We've been asked to bid for a regional blood service that buys its lab equipment by tender. They want a small pneumatic parallel gripper with two jaws, for lines that move tube carriers and metal calibration blocks. It's about 1,500 a year. Price and easy service by their own technicians both score, so I want it made for €140 or less, without fittings and fingers.

It has to lift 0.54 kg by friction alone (reckon 0.1, with a factor of two). Each jaw travels 3 mm, closes with 80 N and opens with about 38 N at 6 bar. If the air fails, it mustn't drop what it's holding. Their 5/2 valves give 4 to 8 bar through M5 fittings. At rest a jaw must stand 200 N, and moments of 10, 12 and 6 N m about the travel, the thickness and the upright axis. Expect three million cycles a year with one service stop, indoors, with paper lint about. Some stations have dry air at up to 0.5 bar.

With the jaws open it must fit in 60 mm long, 27 mm thick and 42 mm high, without fittings, and weigh under 120 g. Their plates take M3 or M2.5 screws with 5 mm centring sleeves, four on 29 x 17 mm underneath or two 29 mm apart behind. Their fingers, up to 40 g each, take two M3 screws 8 mm apart with the same sleeves, and the inner screws sit 22 mm apart when closed. Their round magnetic switches, 3.8 to 4.0 mm across, must tell open from closed. We're a precision machine shop with no money for casting or moulding tools, and two fitters build everything at a bench.

# The design

**What half a kilo asks of the jaws**

At a friction of 0.1 and a factor of two, 0.54 kg needs 0.54 x 9.81 x 2 / 0.1 = 106 N, or 53 N on each jaw. The 80 N closing force therefore settles the drive, not the payload. The other cases are opening at 6 bar, opening at 4 bar, holding without air, pressure at 8 bar, and the moments at rest. One more follows from use: a part that stands off centre meets one finger first, and that jaw then takes the whole drive force.

**One piston and two ramps**

A rack and pinion would tie the jaws together well. It shares the piston's force evenly without multiplying it, so it needs a bore of about 18 mm. That fits, but it adds two racks and a pinion, all toothed and hardened. With €140 to spend, I choose one wedge on an upright piston, which drives both jaws through sloping T-slides. The same slides push the jaws open and pull them closed.

The slope is 3 in 5, or 31 degrees from the piston's axis. Without friction each jaw gets 1 / (2 x 0.6) = 0.83 of the piston's force. I count on three quarters of that, 0.62. A 45 degree ramp gives at most 0.5, which misses 80 N with this piston even without friction. A slope of 1 in 3 needs 9 mm of piston travel instead of 5. Each extra millimetre is needed both in the cylinder and above the slot's floor, so the gripper grows from 37 to about 45 mm, over the limit.

**Bore and spring, settled together**

Closing needs 80 / 0.62 + 9 N of seal drag, or 138 N. A spring that gives 35 N with the jaws closed leaves 103 N for the air, which is 172 mm² at 6 bar. A 16 mm bore with a 6 mm rod has 173 mm². A 20 mm bore, with the same walls and sensor grooves, would make the body 28 mm thick.

The spring also holds the part when the air fails. Closing by spring alone loses, because 138 N exceeds the 121 N with which 6 bar opens the jaws. A spring that keeps the full payload loses too: it needs 53 / 0.62 + 9 = 94 N, and at 4 bar the piston pushes up with only 80 N. I settle on 1.2 mm wire, 6.5 active coils and 11.4 mm outside diameter. It works between 17.95 and 12.7 mm, gives 35 to 51 N, and stays 2.5 mm off solid.

**Jaws that slide directly in the body**

Ball carriages would run more freely. One of the 9 mm size is about 29 mm long, so two in line measure 64 mm with the jaws open, over the 60 mm limit. Plain T-shaped jaws of case-hardened 16MnCr5 slide in a hard-anodised slot in the 6061-T6 body instead.

The slot is cut 6 mm wide at the neck and 4.8 mm high at the foot. The coat closes each by 0.03 mm, and the jaws are ground to leave 0.015 mm of play. The foot's flanks run clear.

The 10 N m moment acts over about 9 mm, which puts 1,100 N on one lip, 2.7 mm thick. Leaving out the length beside the mounting hole, that bends the lip to about 75 MPa, while 6061-T6 yields at about 240 MPa.

**The recess that no wheel can reach**

The jaw's oblique recess takes a slide 5.6 mm wide and 2.4 mm thick. It is too small to grind inside, so it is milled soft and keeps 0.1 mm of play for distortion in hardening. It leaves the foot's inner end as two prongs, 2.2 mm thick. Drilled reliefs of 1.2 mm round their roots and narrow them there to 1.6 mm.

The piston travels 5.25 mm, not 5. This covers the ramp play and the coat on both stops, so each jaw is still driven 3 mm.

**Guiding the rod**

A bronze bush, 6 mm long, guides the rod, and an acetal ring guides the piston. When one finger touches first at 8 bar with the jaws open, the side force is (139 + 51) / 0.6, about 317 N. Its line crosses the axis some 9 mm above the bush's middle, while bush and ring are then only 4 mm apart. That puts about 1,040 N on the bush and 730 N on the ring, or about 30 MPa on each. This is not yet solved. The ring also pries at the piston screw with 730 x 8.6 = 6,300 N mm, but the preload holds only about 1,300 x 3 = 3,900. The joint must grow, and bush and ring must move apart.

**Getting air past the piston**

Both M5 ports sit on the front at z = 12, where the piston's seal sweeps from 8.4 to 15.55. They can't open straight into the bore. A lower direct port won't do either, since only 1 mm separates piston and base cover when closed. Instead a riser crosses each port's floor and meets a shallow window in the bore's wall, one below the seal's path and one above it. Pressed balls close the risers, with the base cover behind them. The bore's mouth is 16.4 mm wide, so the seal passes the lower window without touching it.

**Switches, cables and lint**

A bonded ring magnet on the piston works the customer's switches. It is bought, moulded to size by a magnet maker. The switches slide into 4.1 mm channels, and their leads leave through notches in the base cover. The wall between channel and bore is 0.7 mm, and 0.5 mm at the bore's mouth. There is no cable inside the gripper, and both hoses leave at the front. Two plugged M3 ports can feed dry air into the slot to keep lint out.

**Making 1,500 a year**

The shop needs no casting or moulding tools; only the magnet's maker does, and he must be asked who pays. The housing is milled from four sides, and the cylinder is bored straight into it, which saves a liner and its seals. Jaws and wedge are machined soft, hardened and then ground where they slide or seal, except in the jaws' recesses. Piston, bush and ring are turned. The base cover is milled and the top cover laser cut. The spring is coiled from bought wire. O-rings, screws, plugs and balls are standard parts.

**Building and servicing it**

The fitters press in the balls, the rod seal and the bush. They slide in the two jaws ground for that housing until these stand 4.5 mm out. The wedge comes down from above, and its last 7.5 mm draw both jaws home. Spring, piston and screw follow from below, then both covers. For service, the air is shut off and what the check valve holds is let out by its hand vent. Then two screws free the top cover, and the ramps and slot get fresh grease. The interval is planned at five million cycles; if tests bear that out, the yearly stop is enough.

**Check against the brief**

The model that follows still lacks the check valve and the wipers named below, a stronger piston joint and more distance between bush and ring, and can't be released without them.

- Closing force: 80 N at its lowest by calculation, with the jaws closed and nothing in hand; to be tested.
- Opening force: about 38 N at full opening, with nothing in hand; to be tested.
- Payload of 0.54 kg: 80 N at 6 bar and (69 + 35 - 9) x 0.62 = 59 N at 4 bar, against 53 N per jaw. Slot friction from the fingers' leverage has yet to be taken off; at 4 bar only 6 N are left for it, which limits how long the fingers may be.
- Holding without air: missed for heavier parts. The spring keeps 0.16 kg with the jaws nearly closed and 0.26 kg nearly open. A piloted check valve with a hand vent must go into the closing port and keep at least (94 - 35) / 17.3 = 3.4 bar above the piston. It adds cost, and how long it holds is to be tested.
- Supply of 4 to 8 bar: at 4 bar, 20 N are left on the piston at full opening; to be tested. At 8 bar each base screw takes 42 N, against some 500 N of preload: met.
- Jaw travel: 3.02 mm driven by calculation, a margin so thin that the tolerances must be summed and the travel tested.
- Jaw loads at rest: slot and prongs hold by estimate, but all are to be tested. The jaw's weak spot is the prongs' roots. With the jaws open, the 12 N m act over about 18 mm of foot, which puts 670 N on the prongs' tips, 8 mm from the roots. Two sections of 1.6 x 4.7 mm, or 11.8 mm³, then bend to 670 x 8 / 11.8 = about 450 MPa, while the core of 16MnCr5 can yield from about 640 MPa. The reliefs may double the stress at the surface, where the hardened case has to bear it.
- Three million cycles a year: to be tested. The spring runs close to its fatigue limit, at 610 to 900 MPa, so its life has to be worked out for a named wire, and off-centre parts load bush and ring hard.
- Lint: to be tested. The jaws have no wipers and rely on the dry air, which only some stations have; the others need wipers added.
- Size: met without the check valve, 50.3 x 24 x 37 mm with the jaws open, against 60 x 27 x 42 mm; the check valve's size is still to be added.
- Mass: met by estimate, about 100 g against 120 g without the check valve; with it, to be weighed.
- Plates, fingers and fittings: they fit. The knock of 40 g fingers at the open stop is to be tested. The sleeve seats leave only 0.48 mm of wall in the jaws. The 6 N m can put 750 N on each seat, so its strength must be worked out before release.
- Switches: they fit; switching is to be tested.
- Cost of €140: not costed, which must be done before the bid. The single wedge, the bore in the housing and the unground recess serve it. Grinding each pair of jaws to its slot works against it, and so does the check valve.

design.py (build123d, millimetres) builds the pieces and their assembly, and ends with product, the parts list, where each made piece names the folder of its shop programs. Its other words: bodies: what moves as one, the first standing still; joins: how the copies of a body hold; joints: a tree, each at 0 in the pose drawn; stops: copies that meet at the end of a range; loops: pins that close a linkage; springs: their two ends; order: each copy with the way it comes from, and how far; show: about six seconds of the product at work; along: threaded on before the wire is fixed; yearly: how many are made in a year; spec: the ratings, loads, sizes and flows of such a product; aside: pushed off its place meanwhile; drives: what moves each axis; tools: tool points with their payload.

FILE: design.py
"""Pneumatic parallel gripper, size 16: T-slot jaws, wedge drive, closing spring. Drawn closed."""
from math import atan, degrees, hypot, radians, tan

from build123d import *


# Threads: pitch and tap drill
PITCH = {2: 0.4, 2.5: 0.45, 3: 0.5, 5: 0.8}
TAP_DRILL = {2: 1.6, 2.5: 2.05, 3: 2.5, 5: 4.2}
DRILL_ANGLE = 140
LEAD_ANGLE = 30  # lead-ins that a seal passes
BREAK = 0.15  # at the rims of the piston's cup and socket, the magnet and the base screws' heads
THREAD_MOUTH = 0.1  # a thread's countersink, over its diameter

# Housing, outside
BODY_L, BODY_W, BODY_H = 36, 24, 36
HEAD_L, HEAD_R, HEAD_Z = 44, 60, 23
CORNER_R, EDGE_R, ROOT_R = 0.4, 0.3, 0.4
RECESS_L, RECESS_H = 22.2, 3

# T-slot. The housing is drawn as cut: its hard anodising then grows on every sliding face.
SLOT_Z, SLOT_NECK, SLOT_W, SLOT_H = 28.5, 6, 10.6, 4.8
LIP_CHAMFER = 0.45  # clears the root of the jaw's neck, where its grinding runs out
SLOT_LEAD = 0.2  # turns the wedge's head into line with the jaws
COAT = 0.03  # half of it grows outward, so a slot or bore closes by one thickness
GUIDE_PLAY = 0.015  # 0.012 to 0.017 in the coated, lapped slot: each pair of jaws is ground to its gauged slot, as a matched set
POCKET_Z, POCKET_L, POCKET_R = 27, 20.4, 1.6  # the wedge's pocket
ROD_WAY_D = 6.6  # frees the rod from the slot's lips and the pocket's walls

# Mounting: M2.5 screws pass through, or M3 screws enter from the far side
MOUNT_X, MOUNT_Y, CROSS_Z = 14.5, 8.5, 25.5
MOUNT_CBORE, CROSS_CBORE, CBORE_BREAK = 4.7, 4.8, 0.1  # for ISO 4762 M2.5 heads
MOUNT_M, MOUNT_D, MOUNT_THREAD = 3, 2.6, 6
MOUNT_CBORE_Z, CROSS_DEPTH, CROSS_CLEAR = 18, 6.3, 3.4
SLEEVE_D, SLEEVE_DEPTH, SLEEVE_LEAD = 5, 1.3, 0.1  # 5 H8 seat of a ZBH-5 centring sleeve

# Sensor grooves: C-slots for round proximity sensors of 3.8 to 4.0, pushed in from the base
GROOVE_X, GROOVE_W, GROOVE_TOP = 3, 3.2, 28
GROOVE_D, GROOVE_IN = 4.1, 1.65
ENTRY_Z, ENTRY_D = 27, 4.3

# Air ports: M5 for push-in fittings, M3 for sealing air
PORT_X, PORT_Z, PORT_M = 10, 12, 5
PORT_THREAD, PORT_DRILL = 5, 6.5
PURGE_XS, PURGE_Z, PURGE_M = (-1, 4.5), 31.5, 3
PURGE_THREAD, PLUG_L = 4, 3

# Cylinder
BORE_D, ROOF_Z = 16, 22.45
MOUTH_D, MOUTH_Z, BORE_LEAD = 16.4, 7.5, 0.2  # wider, so that the piston's seal passes the air window
ROD_D, ROD_PLAY, ROD_RELIEF_D = 6, 0.05, 6.3  # the rod touches only its bush and its seal
ROD_GROOVE_D, ROD_GROOVE_Z, GROOVE_H, ROD_GROOVE_LEAD = 8.6, 24.3, 1.9, 0.3  # open to the bore until the bush closes it
# O-rings, bore x cord, drawn unstretched: on their seats the two that slide are squeezed 12%, the base's 20%
ROD_RING, PISTON_RING, BASE_RING = (5.8, 1.5), (13, 1.5), (14.5, 1)

# Guide bush: its collar is pressed into the roof and seats the spring, its sleeve hangs inside the spring
SEAT_D, SEAT_LEAD, BUSH_PRESS = 11.5, 0.2, 0.04
BUSH_L, BUSH_D, BUSH_LEAD = 6, 8.2, 0.3

# Air ways: a riser from each port, and a window from it into the bore
RISER_X, RISER_Y, RISER_D = 9.7, -5.2, 2.3
WINDOW_D, WINDOW_H, WINDOW_OUT = 10, 1.5, 5.8
OPEN_WINDOW_Z, CLOSE_WINDOW_Z = 5.8, 20.2
BALL_D, BALL_SEAT_D, BALL_SEAT_DEPTH, BALL_Z = 2.5, 2.47, 2, 4.3

# Wedge drive. A ramp's level is its distance from the point where the axis meets the slot's floor.
JAW_STROKE = 3
PISTON_STROKE = 5.25  # the jaws' stroke, the ramps' play and the coat on both stops
SLOPE = 3 / 5  # jaw travel to piston travel
RAMP = degrees(atan(SLOPE))  # from the piston's axis
PUSH_LEVEL, PULL_LEVEL, LIP_LEVEL, CORE_LEVEL = 7.8, 5.3, 3.1, 2.7
RAMP_PLAY = 0.1  # room for the quench, since the jaw's recess is milled to size and not ground
WEDGE_L, WEDGE_W, WEDGE_H, WEB_W, NOSE_LEAD = 17, 5.6, 3.55, 2.8, 0.4
HOOK_W, THROAT_W = 6, 3.2  # the jaw's oblique T-recess
HOOK_RELIEF_D = 1.2  # drilled along both corners of the pushing ramp, it rounds the roots of the foot's prongs
FUNNEL_X, FUNNEL_DEPTH = 3.5, 1.9  # a vee across the recess's mouth leads the wedge's nose in
JAW_ENTRY = 4.5  # the jaws stand this far out, give or take 1, when the wedge enters them
ROD_END_Z, ROD_LEAD, NECK_D, NECK_H = 3.5, 0.25, 5.4, 0.7  # the grinding relief stays above seal and bush
ROD_M, ROD_THREAD, ROD_DRILL = 3, 7, 8

# Jaw
JAW_TOP, JAW_FOOT_W, JAW_CHAMFER, PAD_CHAMFER, JAW_ROOT_R = 37, 10.4, 0.3, 0.2, 0.4
PAD_X = 7.9
JAW_INNER_X, JAW_NECK_X, JAW_STEP_Z = 0.5, 1.1, 35.7  # under the top cover
JAW_LEAD = 0.3  # leads foot and neck into the slot
GREASE_X, GREASE_L, GREASE_W, GREASE_DEPTH = 15, 8, 3.2, 0.3  # a store of grease in the sole
FINGER_XS, FINGER_M = (11, 19), 3
FINGER_THREAD, FINGER_DRILL = 6, 7
END_Y, END_Z, END_M = 3, 30.8, 2
END_THREAD, END_DRILL = 3.5, 4.3

# Piston: only its guide ring and its seal touch the bore
PISTON_D, PISTON_Z, PISTON_TOP = 15.75, 6.8, 11.1
PISTON_GROOVE_D, PISTON_GROOVE_Z, PISTON_CHAMFER = 13.35, 8.4, 0.3
BOSS_D, BOSS_Z = 13.2, 1.5
CUP_D, CUP_Z, SKIRT_D = 11.8, 4.5, 13.4
SKIRT_TOP = ROOF_Z - PISTON_STROKE  # it lands on the roof when the jaws are open
VENT_D, VENT_Z = 1.2, 15.9
PISTON_HOLE, PISTON_SINK, PISTON_SCREW_HEAD, PISTON_SCREW_L = 3.4, 6.9, 6.72, 8
RING_D, RING_H, RING_PRESS, RING_LEAD = 15.88, 2, 0.04, 0.25  # the guide ring, shut in by the magnet
MAGNET_OD, MAGNET_ID, MAGNET_H = 15.5, 13.5, 2

# Closing spring: 35 N and 610 MPa closed, 51 N and 900 MPa open, where it is still 2.5 off solid
SPRING_OD, SPRING_WIRE, SPRING_COILS, SPRING_FREE = 11.4, 1.2, 6.5, 29.3
SPRING_FITTED = ROOF_Z - CUP_Z

# Base cover
BASE_L, BASE_Z, BASE_CHAMFER = 22, 0.1, 0.2
BASE_RELIEF = 0.25  # clears the root of the recess
NOTCH_W, NOTCH_DEPTH, NOTCH_R = 10.4, 3.7, 2
SPIGOT_D, SPIGOT_TOP, SPIGOT_LEAD = 16.3, 5.8, 0.2
SPIGOT_GROOVE_D, SPIGOT_GROOVE_Z, SPIGOT_GROOVE_H = 14.8, 3.7, 1.3
DISH_D, DISH_Z = 13.5, 1.2
BASE_SCREW_X, BASE_SCREW_Y, BASE_M, BASE_SCREW_L = 8.1, 9, 2, 5
BASE_HOLE, BASE_CBORE, BASE_SEAT_Z, BASE_THREAD, BASE_DRILL = 2.4, 4.2, 2.1, 4.8, 5.5

# Top cover
COVER_W, COVER_R = 22, 3
COVER_L = 15.2
COVER_T = 0.61  # the stock gauge next above 0.5
COVER_SCREWS = [(4.5, 8), (-4.5, -8)]
COVER_M, COVER_HEAD, COVER_SINK = 2.5, 5, 5.2  # DIN 7991 head
COVER_HOLE, HEAD_ROOM, COVER_SCREW_L, COVER_THREAD, COVER_DRILL = 4.4, 4.3, 5, 5.1, 5.8

# Bought screws
SMALL_KEY, PISTON_KEY, COVER_KEY_TURN = 1.5, 2, 15  # hex sockets across flats, and the angle at which the cover screws' sockets stand
CAP_D, CAP_H, CAP_SOCKET, CAP_TIP = 3.8, 2, 1.1, 0.24  # ISO 4762 M2
PLUG_SOCKET, PLUG_TIP = 1.2, 0.35  # ISO 4026 M3
PLUG_RIM = 0.3

FRONT, REAR = -BODY_W / 2, BODY_W / 2
SHOULDER_Z = SLOT_Z + SLOT_H
JAW_END = HEAD_L / 2
JAW_NECK = SLOT_NECK - COAT - GUIDE_PLAY
JAW_SHOULDER_Z = SHOULDER_Z - COAT - GUIDE_PLAY
UP, DOWN = (Align.CENTER, Align.CENTER, Align.MIN), (Align.CENTER, Align.CENTER, Align.MAX)


def corners(x, y):
    return [(-x, -y), (x, -y), (x, y), (-x, y)]


def lead(radial):
    """Length of a seal's lead-in."""
    return radial / tan(radians(LEAD_ANGLE))


def point(d):
    """Length of a drill's point."""
    return d / 2 / tan(radians(DRILL_ANGLE / 2))


def window_centre(side):
    share = WINDOW_OUT / hypot(RISER_X, RISER_Y)
    return side * RISER_X * share, RISER_Y * share


def on_front(x, z):
    return Location((x, FRONT, z), (90, 0, 0))


def on_rear(x, z):
    return Location((x, REAR, z), (-90, 0, 0))


def from_below(x, y, z):
    return Location((x, y, z), (180, 0, 0))


def ramp_plane(level, side=1):
    """A plane along a ramp: x runs down the slope, z points outward and up."""
    return Plane(Location((0, 0, SLOT_Z), (0, 0, 90 - 90 * side)) * Rot(0, 90 - RAMP, 0)).offset(level)


def on_ramp(level, z):
    """The point (x, z) of a ramp at this height."""
    return level * hypot(1, SLOPE) - (z - SLOT_Z) * SLOPE, z


def neck_end(out):
    """The plan of the jaw's neck at its inner end, with both lead-ins drawn on by this much."""
    y = JAW_NECK / 2 - JAW_LEAD
    return [(JAW_NECK_X + out, -y - out), (JAW_NECK_X, -y), (JAW_NECK_X, y), (JAW_NECK_X + out, y + out)]


# Hole features: each cuts downward from the current locations.
def flat_hole(d, depth):
    Cylinder(d / 2, depth, align=DOWN, mode=Mode.SUBTRACT)


def drilled_hole(d, depth):
    flat_hole(d, depth)
    with Locations((0, 0, -depth)):
        Cone(0, d / 2, point(d), align=DOWN, mode=Mode.SUBTRACT)


def countersink(d):
    Cone(0, d / 2, d / 2, align=DOWN, mode=Mode.SUBTRACT)


def tapped_hole(m, thread, drill):
    flat_hole(m, thread)
    drilled_hole(TAP_DRILL[m], drill)


def sleeve_seat():
    flat_hole(SLEEVE_D, SLEEVE_DEPTH)
    countersink(SLEEVE_D + 2 * SLEEVE_LEAD)


def hex_socket(af, depth, turn=0):
    with BuildSketch() as socket:
        RegularPolygon(af / 2, 6, major_radius=False, rotation=turn)
    extrude(socket.sketch, amount=-depth, mode=Mode.SUBTRACT)


def half_section(*points):
    """The section of a turned shape, from (diameter, z) points."""
    with BuildSketch(Plane.XZ) as section:
        with BuildLine():
            Polyline([(d / 2, z) for d, z in points], close=True)
        make_face()
    return section.sketch


def make_housing():
    with BuildPart() as housing:
        # Head with convex ends
        with BuildSketch() as head:
            Rectangle(HEAD_L + 2, BODY_W)
            for side in (-1, 1):
                with Locations((side * (HEAD_L / 2 - HEAD_R), 0)):
                    Circle(HEAD_R, mode=Mode.INTERSECT)
            fillet(head.vertices().filter_by(lambda v: abs(v.Y) > 1), CORNER_R)
        extrude(amount=BODY_H)
        fillet(housing.edges().group_by(Axis.Z)[-1], EDGE_R)

        # The narrower body under it, and the base cover's recess
        with BuildPart(mode=Mode.SUBTRACT) as waist:
            with BuildSketch():
                Rectangle(2 * HEAD_L, 2 * BODY_W)
                RectangleRounded(BODY_L, BODY_W, EDGE_R, mode=Mode.SUBTRACT)
            extrude(amount=HEAD_Z)
            fillet(waist.faces().sort_by(Axis.Z)[-1].inner_wires()[0].edges(), ROOT_R)
        with BuildSketch(Plane.XZ):
            RectangleRounded(RECESS_L, 2 * RECESS_H, ROOT_R)
        extrude(amount=BODY_W, both=True, mode=Mode.SUBTRACT)

        # T-slot, and the wedge's pocket in its floor
        with BuildSketch(Plane.YZ) as slot:
            with Locations((0, SLOT_Z)):
                Rectangle(SLOT_W, SLOT_H, align=(Align.CENTER, Align.MIN))
                Rectangle(SLOT_NECK, BODY_H, align=(Align.CENTER, Align.MIN))
            chamfer(slot.vertices().group_by(Axis.Y)[1].sort_by(Axis.X)[1:3], LIP_CHAMFER)
            with Locations((0, BODY_H)):
                RegularPolygon(SLOT_NECK / 2 + SLOT_LEAD, 4)
        extrude(amount=HEAD_L, both=True, mode=Mode.SUBTRACT)
        with BuildSketch(Plane.XY.offset(POCKET_Z)):
            RectangleRounded(POCKET_L, SLOT_NECK, POCKET_R)
        extrude(amount=SLOT_Z - POCKET_Z, mode=Mode.SUBTRACT)
        with Locations((0, 0, BODY_H)):
            drilled_hole(ROD_WAY_D, BODY_H - POCKET_Z)

        # Cylinder bore, the guide bush's seat and the rod seal's recess
        bore = half_section(
            (0, RECESS_H), (MOUTH_D + 2 * BORE_LEAD, RECESS_H), (MOUTH_D, RECESS_H + lead(BORE_LEAD)),
            (MOUTH_D, MOUTH_Z), (BORE_D, MOUTH_Z + lead((MOUTH_D - BORE_D) / 2)), (BORE_D, ROOF_Z),
            (SEAT_D + 2 * SEAT_LEAD, ROOF_Z), (SEAT_D, ROOF_Z + SEAT_LEAD), (SEAT_D, ROD_GROOVE_Z),
            (ROD_GROOVE_D + 2 * ROD_GROOVE_LEAD, ROD_GROOVE_Z), (ROD_GROOVE_D, ROD_GROOVE_Z + ROD_GROOVE_LEAD),
            (ROD_GROOVE_D, ROD_GROOVE_Z + GROOVE_H), (ROD_RELIEF_D, ROD_GROOVE_Z + GROOVE_H), (ROD_RELIEF_D, POCKET_Z), (0, POCKET_Z))
        revolve(bore, Axis.Z, mode=Mode.SUBTRACT)

        # Air: the left port opens the jaws, the right one closes them
        with Locations(on_front(-PORT_X, PORT_Z), on_front(PORT_X, PORT_Z)):
            tapped_hole(PORT_M, PORT_THREAD, PORT_DRILL)
            countersink(PORT_M + THREAD_MOUTH)
        for side, window_z, top in ((-1, OPEN_WINDOW_Z, PORT_Z), (1, CLOSE_WINDOW_Z, CLOSE_WINDOW_Z + WINDOW_H)):
            with Locations(from_below(side * RISER_X, RISER_Y, RECESS_H)):
                drilled_hole(RISER_D, top - RECESS_H)
                flat_hole(BALL_SEAT_D, BALL_SEAT_DEPTH)
            with Locations((*window_centre(side), window_z)):
                Cylinder(WINDOW_D / 2, WINDOW_H, align=UP, mode=Mode.SUBTRACT)
        with Locations([on_front(x, PURGE_Z) for x in PURGE_XS]):
            tapped_hole(PURGE_M, PURGE_THREAD, BODY_W / 2)
            countersink(PURGE_M + THREAD_MOUTH)

        # Sensor grooves
        with Locations([from_below(x, y, 0) for x, y in corners(GROOVE_X, REAR - GROOVE_IN)]):
            drilled_hole(GROOVE_D, GROOVE_TOP)
        with BuildSketch(Plane.XY.offset(RECESS_H)):
            with Locations(corners(GROOVE_X, REAR)):
                Rectangle(GROOVE_W, 2 * GROOVE_IN)
        extrude(amount=ENTRY_Z - RECESS_H, mode=Mode.SUBTRACT)
        with Locations([face(x, ENTRY_Z) for face in (on_front, on_rear) for x in (-GROOVE_X, GROOVE_X)]):
            flat_hole(ENTRY_D, GROOVE_IN)

        # Mounting on the base
        with Locations([(x, y, BODY_H) for x, y in corners(MOUNT_X, MOUNT_Y)]):
            flat_hole(MOUNT_CBORE, BODY_H - MOUNT_CBORE_Z)
            flat_hole(MOUNT_D, BODY_H)
            countersink(MOUNT_CBORE + 2 * CBORE_BREAK)
        with Locations([from_below(x, y, 0) for x, y in corners(MOUNT_X, MOUNT_Y)]):
            sleeve_seat()
            flat_hole(MOUNT_M, SLEEVE_DEPTH + MOUNT_THREAD)

        # Mounting on the rear
        with Locations(on_front(-MOUNT_X, CROSS_Z), on_front(MOUNT_X, CROSS_Z)):
            flat_hole(CROSS_CBORE, CROSS_DEPTH)
            flat_hole(MOUNT_D, BODY_W)
            countersink(CROSS_CBORE + 2 * CBORE_BREAK)
        with Locations(on_rear(-MOUNT_X, CROSS_Z), on_rear(MOUNT_X, CROSS_Z)):
            sleeve_seat()
            flat_hole(CROSS_CLEAR, CROSS_DEPTH)
            flat_hole(MOUNT_M, CROSS_DEPTH + MOUNT_THREAD)

        # Threads for both covers
        with Locations([(x, y, BODY_H) for x, y in COVER_SCREWS]):
            tapped_hole(COVER_M, COVER_THREAD, COVER_DRILL)
            countersink(HEAD_ROOM)
        with Locations([from_below(x, y, RECESS_H) for x, y in corners(BASE_SCREW_X, BASE_SCREW_Y)]):
            tapped_hole(BASE_M, BASE_THREAD, BASE_DRILL)
    return housing.part


def make_jaw():
    with BuildPart() as jaw:
        # T-section
        with BuildSketch(Plane.YZ.offset(JAW_INNER_X)) as section:
            with Locations((0, SLOT_Z)):
                Rectangle(JAW_FOOT_W, JAW_SHOULDER_Z - SLOT_Z, align=(Align.CENTER, Align.MIN))
                chamfer(section.vertices(), JAW_CHAMFER)
                Rectangle(JAW_NECK, JAW_TOP - SLOT_Z, align=(Align.CENTER, Align.MIN))
            fillet(section.vertices().group_by(Axis.Y)[-2].sort_by(Axis.X)[1:3], JAW_ROOT_R)
            chamfer(section.vertices().group_by(Axis.Y)[-1], PAD_CHAMFER)
        extrude(amount=JAW_END - JAW_INNER_X)

        # The inner end steps down to pass under the top cover; funnel for the wedge, lead-ins on sole and shoulders
        with BuildSketch(Plane.XZ):
            with Locations((PAD_X, JAW_STEP_Z)):
                Rectangle(PAD_X, JAW_TOP, align=(Align.MAX, Align.MIN))
            with Locations((FUNNEL_X, JAW_STEP_Z)):
                RegularPolygon(FUNNEL_DEPTH, 4)
            with Locations((JAW_INNER_X, SLOT_Z)):
                RegularPolygon(JAW_LEAD, 4)
            Polygon((JAW_INNER_X, JAW_SHOULDER_Z - JAW_LEAD), (JAW_INNER_X + JAW_LEAD / tan(radians(RAMP)), JAW_SHOULDER_Z), (JAW_INNER_X, JAW_SHOULDER_Z), align=None)
        extrude(amount=JAW_FOOT_W, both=True, mode=Mode.SUBTRACT)

        # The neck starts behind the foot, with a lead-in on each flank
        with BuildSketch(Plane.XY.offset(JAW_SHOULDER_Z)):
            Polygon((0, JAW_FOOT_W), (0, -JAW_FOOT_W), *neck_end(JAW_LEAD + 2 * JAW_ROOT_R), align=None)
        extrude(amount=JAW_TOP - JAW_SHOULDER_Z, mode=Mode.SUBTRACT)

        # Oblique T-recess for the wedge's slide
        for width, start, end in ((HOOK_W, PUSH_LEVEL, PULL_LEVEL), (THROAT_W, PULL_LEVEL, LIP_LEVEL), (HOOK_W, LIP_LEVEL, 0)):
            with BuildSketch(ramp_plane(start)):
                Rectangle(HEAD_L, width)
            extrude(amount=end - start, mode=Mode.SUBTRACT)

        # Reliefs along the pushing ramp's corners
        with Locations(ramp_plane(PUSH_LEVEL)):
            with Locations([Location((0, y, 0), (0, 90, 0)) for y in (-HOOK_W / 2, HOOK_W / 2)]):
                Cylinder(HOOK_RELIEF_D / 2, HEAD_L, mode=Mode.SUBTRACT)

        # Where the recess breaks through the neck, the shoulders run flat up to it
        with BuildSketch(Plane.XZ):
            Polygon(on_ramp(PULL_LEVEL, JAW_SHOULDER_Z), on_ramp(PUSH_LEVEL, JAW_SHOULDER_Z), on_ramp(PUSH_LEVEL, JAW_TOP), on_ramp(PULL_LEVEL, JAW_TOP), align=None)
        extrude(amount=JAW_FOOT_W, both=True, mode=Mode.SUBTRACT)

        # Grease pocket
        with BuildSketch(Plane.XY.offset(SLOT_Z)):
            with Locations((GREASE_X, 0)):
                SlotOverall(GREASE_L, GREASE_W, rotation=90)
        extrude(amount=GREASE_DEPTH, mode=Mode.SUBTRACT)

        # Finger seats and end threads
        with Locations([(x, 0, JAW_TOP) for x in FINGER_XS]):
            sleeve_seat()
            tapped_hole(FINGER_M, FINGER_THREAD, FINGER_DRILL)
            with Locations((0, 0, -SLEEVE_DEPTH)):
                countersink(FINGER_M + THREAD_MOUTH)
        with Locations([Location((JAW_END, y, END_Z), (0, 90, 0)) for y in (-END_Y, END_Y)]):
            tapped_hole(END_M, END_THREAD, END_DRILL)
            countersink(END_M + THREAD_MOUTH)
    return jaw.part


def make_wedge():
    with BuildPart() as wedge:
        # Head: two ramps, each undercut from both sides to a T-shaped slide
        with Locations((0, 0, POCKET_Z)):
            Box(WEDGE_L, WEDGE_W, WEDGE_H, align=UP)
        for side in (-1, 1):
            split(bisect_by=ramp_plane(PUSH_LEVEL - RAMP_PLAY / 2, side), keep=Keep.BOTTOM)
            with BuildSketch(ramp_plane(CORE_LEVEL, side)):
                Rectangle(HEAD_L, 2 * WEDGE_W)
                Rectangle(HEAD_L, WEB_W, mode=Mode.SUBTRACT)
            extrude(amount=PULL_LEVEL + RAMP_PLAY / 2 - CORE_LEVEL, mode=Mode.SUBTRACT)

        # Lead-ins round the underside of both noses
        with BuildSketch(Plane.XZ):
            with Locations((-WEDGE_L / 2, POCKET_Z), (WEDGE_L / 2, POCKET_Z)):
                RegularPolygon(NOSE_LEAD, 4)
        extrude(amount=WEDGE_W, both=True, mode=Mode.SUBTRACT)
        for side in (-1, 1):
            with BuildSketch(Plane.YZ.offset(side * ROD_D)):
                with Locations((-WEDGE_W / 2, POCKET_Z), (WEDGE_W / 2, POCKET_Z)):
                    RegularPolygon(NOSE_LEAD, 4)
            extrude(amount=side * WEDGE_L / 2, mode=Mode.SUBTRACT)

        # Rod, with a lead-in for its seal and a grinding relief under the head
        d = ROD_D - ROD_PLAY
        rod = half_section(
            (0, ROD_END_Z), (d - 2 * ROD_LEAD, ROD_END_Z), (d, ROD_END_Z + lead(ROD_LEAD)),
            (d, POCKET_Z - NECK_H), (NECK_D, POCKET_Z - NECK_H), (NECK_D, POCKET_Z), (0, POCKET_Z))
        revolve(rod, Axis.Z)
        with Locations(from_below(0, 0, ROD_END_Z)):
            tapped_hole(ROD_M, ROD_THREAD, ROD_DRILL)
            countersink(ROD_M + THREAD_MOUTH)
    return wedge.part


def make_piston():
    c = PISTON_CHAMFER
    with BuildPart() as piston:
        # Cup with the seal's groove, the guide ring's shoulder and a socket that centres it on the rod
        cup = half_section(
            (PISTON_HOLE, BOSS_Z), (BOSS_D - 2 * c, BOSS_Z), (BOSS_D, BOSS_Z + c), (BOSS_D, PISTON_Z),
            (PISTON_D - 2 * c, PISTON_Z), (PISTON_D, PISTON_Z + c), (PISTON_D, PISTON_GROOVE_Z),
            (PISTON_GROOVE_D, PISTON_GROOVE_Z), (PISTON_GROOVE_D, PISTON_GROOVE_Z + GROOVE_H),
            (PISTON_D, PISTON_GROOVE_Z + GROOVE_H), (PISTON_D, PISTON_TOP - c), (PISTON_D - 2 * c, PISTON_TOP),
            (SKIRT_D, PISTON_TOP), (SKIRT_D, SKIRT_TOP - BREAK), (SKIRT_D - 2 * BREAK, SKIRT_TOP),
            (CUP_D + 2 * BREAK, SKIRT_TOP), (CUP_D, SKIRT_TOP - BREAK), (CUP_D, CUP_Z),
            (ROD_D + 2 * BREAK, CUP_Z), (ROD_D, CUP_Z - BREAK), (ROD_D, ROD_END_Z), (PISTON_HOLE, ROD_END_Z))
        revolve(cup, Axis.Z)
        with Locations(from_below(0, 0, BOSS_Z)):
            countersink(PISTON_SINK)

        # Air reaches the inside of the cup while the skirt rests on the roof
        with Locations(Location((0, 0, VENT_Z), (0, 90, 0))):
            Cylinder(VENT_D / 2, PISTON_D, mode=Mode.SUBTRACT)
    return piston.part


def make_guide_bush():
    collar, bottom, c = SEAT_D + BUSH_PRESS, ROD_GROOVE_Z - BUSH_L, BUSH_LEAD
    with BuildPart() as bush:
        section = half_section(
            (ROD_D, bottom), (BUSH_D - 2 * c, bottom), (BUSH_D, bottom + c), (BUSH_D, ROOF_Z), (collar, ROOF_Z),
            (collar, ROD_GROOVE_Z - c), (collar - 2 * c, ROD_GROOVE_Z), (ROD_D + 2 * c, ROD_GROOVE_Z), (ROD_D, ROD_GROOVE_Z - c))
        revolve(section, Axis.Z)
    return bush.part


def make_guide_ring():
    with BuildPart() as ring:
        with BuildSketch():
            Circle(RING_D / 2)
            Circle((SKIRT_D - RING_PRESS) / 2, mode=Mode.SUBTRACT)
        extrude(amount=RING_H)
        rims = ring.edges().filter_by(GeomType.CIRCLE).group_by(SortBy.RADIUS)
        chamfer([*rims[-1], rims[0].sort_by(Axis.Z)[0]], RING_LEAD)
    return ring.part


def make_base_cover():
    with BuildPart() as cover:
        with BuildSketch(Plane.XY.offset(BASE_Z)) as plate:
            Rectangle(BASE_L, BODY_W)
            with Locations((0, FRONT), (0, REAR)):
                RectangleRounded(NOTCH_W, 2 * NOTCH_DEPTH, NOTCH_R, mode=Mode.SUBTRACT)
            chamfer(plate.vertices().filter_by(lambda v: abs(v.Y) > REAR - BASE_CHAMFER), BASE_CHAMFER)
        extrude(amount=RECESS_H - BASE_Z)
        sides = cover.edges().group_by(Axis.Z)[-1].filter_by(Axis.Y).group_by(Axis.X)
        chamfer(sides[0] + sides[-1], BASE_RELIEF)

        # Dished spigot with the seal's groove
        spigot = half_section(
            (0, RECESS_H), (SPIGOT_D, RECESS_H), (SPIGOT_D, SPIGOT_GROOVE_Z), (SPIGOT_GROOVE_D, SPIGOT_GROOVE_Z),
            (SPIGOT_GROOVE_D, SPIGOT_GROOVE_Z + SPIGOT_GROOVE_H), (SPIGOT_D, SPIGOT_GROOVE_Z + SPIGOT_GROOVE_H),
            (SPIGOT_D, SPIGOT_TOP - lead(SPIGOT_LEAD)), (SPIGOT_D - 2 * SPIGOT_LEAD, SPIGOT_TOP),
            (0, SPIGOT_TOP))
        revolve(spigot, Axis.Z)
        with Locations((0, 0, SPIGOT_TOP)):
            flat_hole(DISH_D, SPIGOT_TOP - DISH_Z)
        with Locations([from_below(x, y, BASE_Z) for x, y in corners(BASE_SCREW_X, BASE_SCREW_Y)]):
            CounterBoreHole(BASE_HOLE / 2, BASE_CBORE / 2, BASE_SEAT_Z - BASE_Z, RECESS_H)
    return cover.part


def make_top_cover():
    with BuildPart() as cover:
        with BuildSketch():
            RectangleRounded(COVER_L, COVER_W, COVER_R)
        extrude(amount=COVER_T)
        with Locations([(x, y, COVER_T) for x, y in COVER_SCREWS]):
            CounterSinkHole(COVER_HOLE / 2, COVER_SINK / 2, counter_sink_angle=90)
    return cover.part


def make_spring():
    with BuildPart() as spring:
        with BuildSketch():
            Circle(SPRING_OD / 2)
            Circle(SPRING_OD / 2 - SPRING_WIRE, mode=Mode.SUBTRACT)
        extrude(amount=SPRING_FITTED)
    return spring.part


def make_magnet():
    with BuildPart() as magnet:
        with BuildSketch():
            Circle(MAGNET_OD / 2)
            Circle(MAGNET_ID / 2, mode=Mode.SUBTRACT)
        extrude(amount=MAGNET_H)
        chamfer(magnet.edges().filter_by(GeomType.CIRCLE), BREAK)
    return magnet.part


def make_o_ring(bore, cord):
    with BuildPart() as ring:
        Torus((bore + cord) / 2, cord / 2)
    return ring.part


def make_ball():
    with BuildPart() as ball:
        Sphere(BALL_D / 2)
    return ball.part


def make_countersunk_screw(m, length, head, rim, af):
    tip = m / 10
    with BuildPart() as screw:
        top = [(head, 0), (head, -rim)] if rim else [(head, 0)]
        revolve(half_section((0, 0), *top, (m, -rim - (head - m) / 2), (m, tip - length), (m - 2 * tip, -length), (0, -length)), Axis.Z)
        hex_socket(af, 0.44 * m, COVER_KEY_TURN)
    return screw.part


def make_base_screw():
    with BuildPart() as screw:
        Cylinder(CAP_D / 2, CAP_H, align=UP)
        chamfer(screw.edges().group_by(Axis.Z)[-1], BREAK)
        Cylinder(BASE_M / 2, BASE_SCREW_L, align=DOWN)
        chamfer(screw.edges().group_by(Axis.Z)[0], CAP_TIP)
        with BuildSketch(Plane.XY.offset(CAP_H)):
            RegularPolygon(SMALL_KEY / 2, 6, major_radius=False)
        extrude(amount=-CAP_SOCKET, mode=Mode.SUBTRACT)
    return screw.part


def make_plug():
    with BuildPart() as plug:
        Cylinder(PURGE_M / 2, PLUG_L, align=DOWN)
        chamfer(plug.edges().group_by(Axis.Z)[0], PLUG_TIP)
        chamfer(plug.edges().group_by(Axis.Z)[-1], PLUG_RIM)
        hex_socket(SMALL_KEY, PLUG_SOCKET)
    return plug.part


if __name__ == "__main__":
    jaw, ball, plug, base_screw = make_jaw(), make_ball(), make_plug(), make_base_screw()
    cover_screw = make_countersunk_screw(COVER_M, COVER_SCREW_L, COVER_HEAD, (COVER_SINK - COVER_HEAD) / 2, SMALL_KEY)
    piston_screw = make_countersunk_screw(ROD_M, PISTON_SCREW_L, PISTON_SCREW_HEAD, 0, PISTON_KEY)
    assembly = Compound(children=[
        Location() * make_housing(),  # Housing-1
        Location() * jaw,  # Jaw-1
        Rot(0, 0, 180) * jaw,  # Jaw-2
        Location() * make_wedge(),  # Wedge-1
        Location() * make_piston(),  # Piston-1
        from_below(0, 0, BOSS_Z + (PISTON_SINK - PISTON_SCREW_HEAD) / 2) * piston_screw,  # Piston screw-1
        Pos(0, 0, PISTON_GROOVE_Z + GROOVE_H / 2) * make_o_ring(*PISTON_RING),  # Piston seal-1
        Pos(0, 0, PISTON_TOP) * make_guide_ring(),  # Guide ring-1
        Pos(0, 0, PISTON_TOP + RING_H) * make_magnet(),  # Magnet-1
        Pos(0, 0, CUP_Z) * make_spring(),  # Closing spring-1
        Pos(0, 0, ROD_GROOVE_Z + GROOVE_H / 2) * make_o_ring(*ROD_RING),  # Rod seal-1
        Location() * make_guide_bush(),  # Guide bush-1
        Location() * make_base_cover(),  # Base cover-1
        Pos(0, 0, SPIGOT_GROOVE_Z + SPIGOT_GROOVE_H / 2) * make_o_ring(*BASE_RING),  # Base seal-1
        *[from_below(x, y, BASE_SEAT_Z) * base_screw for x, y in corners(BASE_SCREW_X, BASE_SCREW_Y)],  # Base screw
        Pos(0, 0, BODY_H) * make_top_cover(),  # Top cover-1
        *[Pos(x, y, BODY_H + COVER_T) * cover_screw for x, y in COVER_SCREWS],  # Cover screw
        *[on_front(x, PURGE_Z) * plug for x in PURGE_XS],  # Sealing air plug
        *[Pos(x, RISER_Y, BALL_Z) * ball for x in (-RISER_X, RISER_X)],  # Passage ball
    ])

PAD_MIDDLE = sum(FINGER_XS) / 2
WEDGE_ENTRY = JAW_ENTRY / SLOPE
JAW_RANGE = PISTON_STROKE * SLOPE  # the stroke with the ramps' play
BASE_SCREWS = [f"Base screw-{n}" for n in (1, 2, 3, 4)]

product = {
    "name": "Pneumatic parallel gripper -G2",
    "yearly": 1500,
    "pieces": {
        "Housing": {"folder": "housing", "material": "aluminium 6061-T6", "finish": "aluminium"},
        "Jaw": {"folder": "jaw", "material": "case-hardening steel 16MnCr5", "finish": "blackened steel"},
        "Wedge": {"folder": "wedge", "material": "case-hardening steel 16MnCr5", "finish": "steel"},
        "Piston": {"folder": "piston", "material": "aluminium 6061-T6", "finish": "aluminium"},
        "Guide bush": {"folder": "guide_bush", "material": "phosphor bronze", "finish": "bronze"},
        "Guide ring": {"folder": "guide_ring", "material": "acetal (POM)", "finish": "white plastic"},
        "Base cover": {"folder": "base_cover", "material": "aluminium 6061-T6", "finish": "aluminium"},
        "Top cover": {"folder": "top_cover", "material": "stainless steel 304", "finish": "stainless steel"},
        "Closing spring": {"folder": "spring", "material": "spring steel", "finish": "steel"},
        # The magnet is moulded to this size by a magnet maker; it is no catalogue ring
        "Magnet": {"bought": f"ring magnet {MAGNET_OD} x {MAGNET_ID} x {MAGNET_H}, bonded NdFeB, axial", "material": "neodymium", "finish": "dark grey plastic", "grams": 0.6},
        "Piston seal": {"bought": "ORING {}x{}".format(*PISTON_RING), "material": "rubber NBR"},
        "Rod seal": {"bought": "ORING {}x{}".format(*ROD_RING), "material": "rubber NBR"},
        "Base seal": {"bought": "ORING {}x{}".format(*BASE_RING), "material": "rubber NBR"},
        "Piston screw": {"bought": f"ISO10642 M{ROD_M}x{PISTON_SCREW_L}"},
        "Base screw": {"bought": f"ISO4762 M{BASE_M}x{BASE_SCREW_L}"},
        "Cover screw": {"bought": f"countersunk socket screw DIN 7991 M{COVER_M} x {COVER_SCREW_L} A2", "material": "stainless steel 304", "finish": "stainless steel", "grams": 0.25,
                        "threads": [{"male": True, "d": COVER_M, "pitch": PITCH[COVER_M], "from": [0, 0, (COVER_M - COVER_SINK) / 2], "to": [0, 0, -COVER_SCREW_L]}]},
        "Sealing air plug": {"bought": f"ISO4026 M{PURGE_M}x{PLUG_L}", "finish": "stainless steel"},
        "Passage ball": {"bought": f"BALL {BALL_D}"},
    },
    "bodies": {
        "housing": ["Housing-1"],
        "piston": ["Wedge-1", "Piston-1", "Piston screw-1", "Piston seal-1", "Guide ring-1", "Magnet-1"],
        "right jaw": ["Jaw-1"],
        "left jaw": ["Jaw-2"],
    },
    # All screws take threadlocker: piston screw 0.8 N m, base screws 0.2 N m, cover screws 0.2 N m.
    # The rod's end in its socket, the piston screw's cone, the plugs and the pressed balls are set with anaerobic sealant, which is not listed
    # Bore, seals, bush and rod take 0.2 g of lithium-soap NLGI 2 grease that suits NBR, for life.
    # Ramps, T-slot and the jaws' pockets take 0.3 g of NLGI 2 grease with MoS2, renewed under the top cover every five million cycles.
    "joins": [["Magnet-1", "Piston-1", "glue"], ["Guide ring-1", "Piston-1", "press"], ["Guide bush-1", "Housing-1", "press"],
              ["Passage ball-1", "Housing-1", "press"], ["Passage ball-2", "Housing-1", "press"]],
    "joints": [
        {"name": "piston", "type": "slide", "on": "housing", "moves": "piston", "at": [0, 0, POCKET_Z], "axis": [0, 0, 1], "range": [0, PISTON_STROKE]},
        {"name": "right jaw", "type": "slide", "on": "housing", "moves": "right jaw", "at": [FINGER_XS[0], 0, END_Z], "axis": [1, 0, 0], "range": [0, JAW_RANGE]},
        {"name": "left jaw", "type": "slide", "on": "housing", "moves": "left jaw", "at": [-FINGER_XS[0], 0, END_Z], "axis": [-1, 0, 0], "range": [0, JAW_RANGE]},
    ],
    "loops": [
        {"between": [name, "piston"], "type": "slot", "at": list(ramp_plane((PUSH_LEVEL + PULL_LEVEL) / 2, side).origin), "axis": [0, 1, 0],
         "along": list(ramp_plane(0, side).x_dir)} for name, side in (("right jaw", 1), ("left jaw", -1))
    ],
    "stops": [
        {"joint": "piston", "at": 0, "between": ["Wedge-1", "Housing-1"]},
        {"joint": "piston", "at": PISTON_STROKE, "between": ["Piston-1", "Housing-1"]},
    ],
    "springs": [{"copy": "Closing spring-1", "from": ["piston", [0, 0, CUP_Z]], "to": ["housing", [0, 0, ROOF_Z]]}],
    # Supply: air at 4 to 8 bar from the machine's 5/2 valve. At 6 bar the cylinder gives 121 N up and 104 N down, and at 8 bar 161 N up.
    # The spring, listed above, takes 35 to 51 N from opening and adds it to closing. The seals drag 9 N; at 4 bar 20 N are left at full opening.
    # There are no electrics: the user's 24 V proximity sensors slide into the grooves and read the piston's magnet.
    "drives": [{"joint": "piston", "by": ["Housing-1", "Piston-1"], "rated": 121, "peak": 161, "speed": 500}],
    "tools": [{"on": "Jaw-1", "at": [PAD_MIDDLE, 0, JAW_TOP], "payload_kg": 0.27},
              {"on": "Jaw-2", "at": [-PAD_MIDDLE, 0, JAW_TOP], "payload_kg": 0.27}],
    "order": [
        {"put": ["Housing-1"]},
        {"put": ["Passage ball-1", "Passage ball-2"], "from": [0, 0, -1], "travel": 10},
        # The greased rod seal goes straight into its open recess, and the bush is pressed home on the shoulder behind it.
        {"put": ["Rod seal-1"], "from": [0, 0, -1], "travel": 30},
        {"put": ["Guide bush-1"], "from": [0, 0, -1], "travel": 30},
        # The housing's own jaws are greased, pushed in on their matched sides until their ends stand JAW_ENTRY out of the head, and let go.
        {"put": ["Jaw-1"], "from": [1, 0, 0], "travel": 25},
        {"put": ["Jaw-2"], "from": [-1, 0, 0], "travel": 25},
        # The wedge goes straight down, led by its rod in the bush, until its noses stand in both funnels, WEDGE_ENTRY short of its seat.
        # Housing and wedge are then pushed together: the free jaws follow the ramps, 3 in for each 5, and all arrive at once.
        {"put": ["Wedge-1"], "from": [0, 0, 1], "travel": 27, "aside": {
            "Jaw-1": [JAW_ENTRY, 0, -WEDGE_ENTRY], "Jaw-2": [-JAW_ENTRY, 0, -WEDGE_ENTRY],
            **{name: [0, 0, -WEDGE_ENTRY] for name in ("Housing-1", "Passage ball-1", "Passage ball-2", "Rod seal-1", "Guide bush-1")}}},
        {"put": ["Closing spring-1"], "from": [0, 0, -1], "travel": 25},
        {"group": "piston", "steps": [
            {"put": ["Piston-1"]},
            {"put": ["Piston seal-1"], "from": [0, 0, -1], "travel": 10},
            {"put": ["Guide ring-1"], "from": [0, 0, 1], "travel": 10},
            {"put": ["Magnet-1"], "from": [0, 0, 1], "travel": 10}]},
        # The bore is greased. A fixture holds wedge and piston against the spring's 35 N until the screw is in.
        {"put": ["@piston"], "from": [0, 0, -1], "travel": 22},
        {"put": ["Piston screw-1"], "from": [0, 0, -1], "travel": 16},
        {"group": "base", "steps": [
            {"put": ["Base cover-1"]},
            {"put": ["Base seal-1"], "from": [0, 0, 1], "travel": 6}]},
        {"put": ["@base"], "from": [0, 0, -1], "travel": 10},
        {"put": BASE_SCREWS, "from": [0, 0, -1], "travel": 10},
        {"put": ["Top cover-1"], "from": [0, 0, 1], "travel": 6},
        {"put": ["Cover screw-1", "Cover screw-2"], "from": [0, 0, 1], "travel": 8},
        {"put": ["Sealing air plug-1", "Sealing air plug-2"], "from": [0, -1, 0], "travel": 6},
    ],
    "show": [
        {"move": {"piston": PISTON_STROKE}, "seconds": 1.5},
        {"move": {"piston": 0}, "seconds": 1.5},
        {"move": {"piston": PISTON_STROKE}, "seconds": 0.8},
        {"move": {"piston": 0}, "seconds": 0.8},
        {"move": {"piston": PISTON_STROKE}, "seconds": 0.7},
        {"move": {"piston": 0}, "seconds": 0.7},
    ],
    "spec": {
        "size": [HEAD_L, BODY_W, JAW_TOP],
        "grams": 100,
        "mates": [["Housing-1", "M5"], ["Housing-1", "M3"], ["Jaw-1", "M3"]],
        # Grip of each jaw at 6 bar, with the seals' drag and a friction of 0.1 on ramps and slot; listed is the least over the stroke.
        # Air and spring together close the jaws, with 104 + 35 N; the air's 121 N open them against the spring.
        "work": [{"drive": "piston", "by": "fluid", "out": name, "travel": way * JAW_STROKE, "newtons": grip, "rated": thrust}
                 for name in ("right jaw", "left jaw") for way, grip, thrust in ((-1, 80, 139), (1, 38, 121))],
        # A jaw's ratings at rest are 200 N, and 10, 12 and 6 N m about x, y and z; each moment stands as 200 N on a lever
        "loads": [{"in": "Housing-1", "bar": 8},
                  {"on": "Jaw-1", "newtons": 200, "way": [0, 0, 1], "at": [PAD_MIDDLE, 0, JAW_TOP]},
                  {"on": "Jaw-1", "newtons": 200, "way": [0, 1, 0], "at": [PAD_MIDDLE, 0, END_Z + 50]},
                  {"on": "Jaw-1", "newtons": 200, "way": [0, 0, 1], "at": [PAD_MIDDLE + 60, 0, JAW_TOP]},
                  {"on": "Jaw-1", "newtons": 200, "way": [0, 1, 0], "at": [PAD_MIDDLE + 30, 0, END_Z]}],
        "flows": [
            {"of": "air", "bar": 8, "in": [-PORT_X, FRONT + 1, PORT_Z], "out": [0.5 - BORE_D / 2, 0, (SPIGOT_TOP + PISTON_Z) / 2]},
            {"of": "air", "bar": 8, "in": [PORT_X, FRONT + 1, PORT_Z], "out": [BORE_D / 2 - 0.5, 0, CLOSE_WINDOW_Z]},
        ],
    },
}
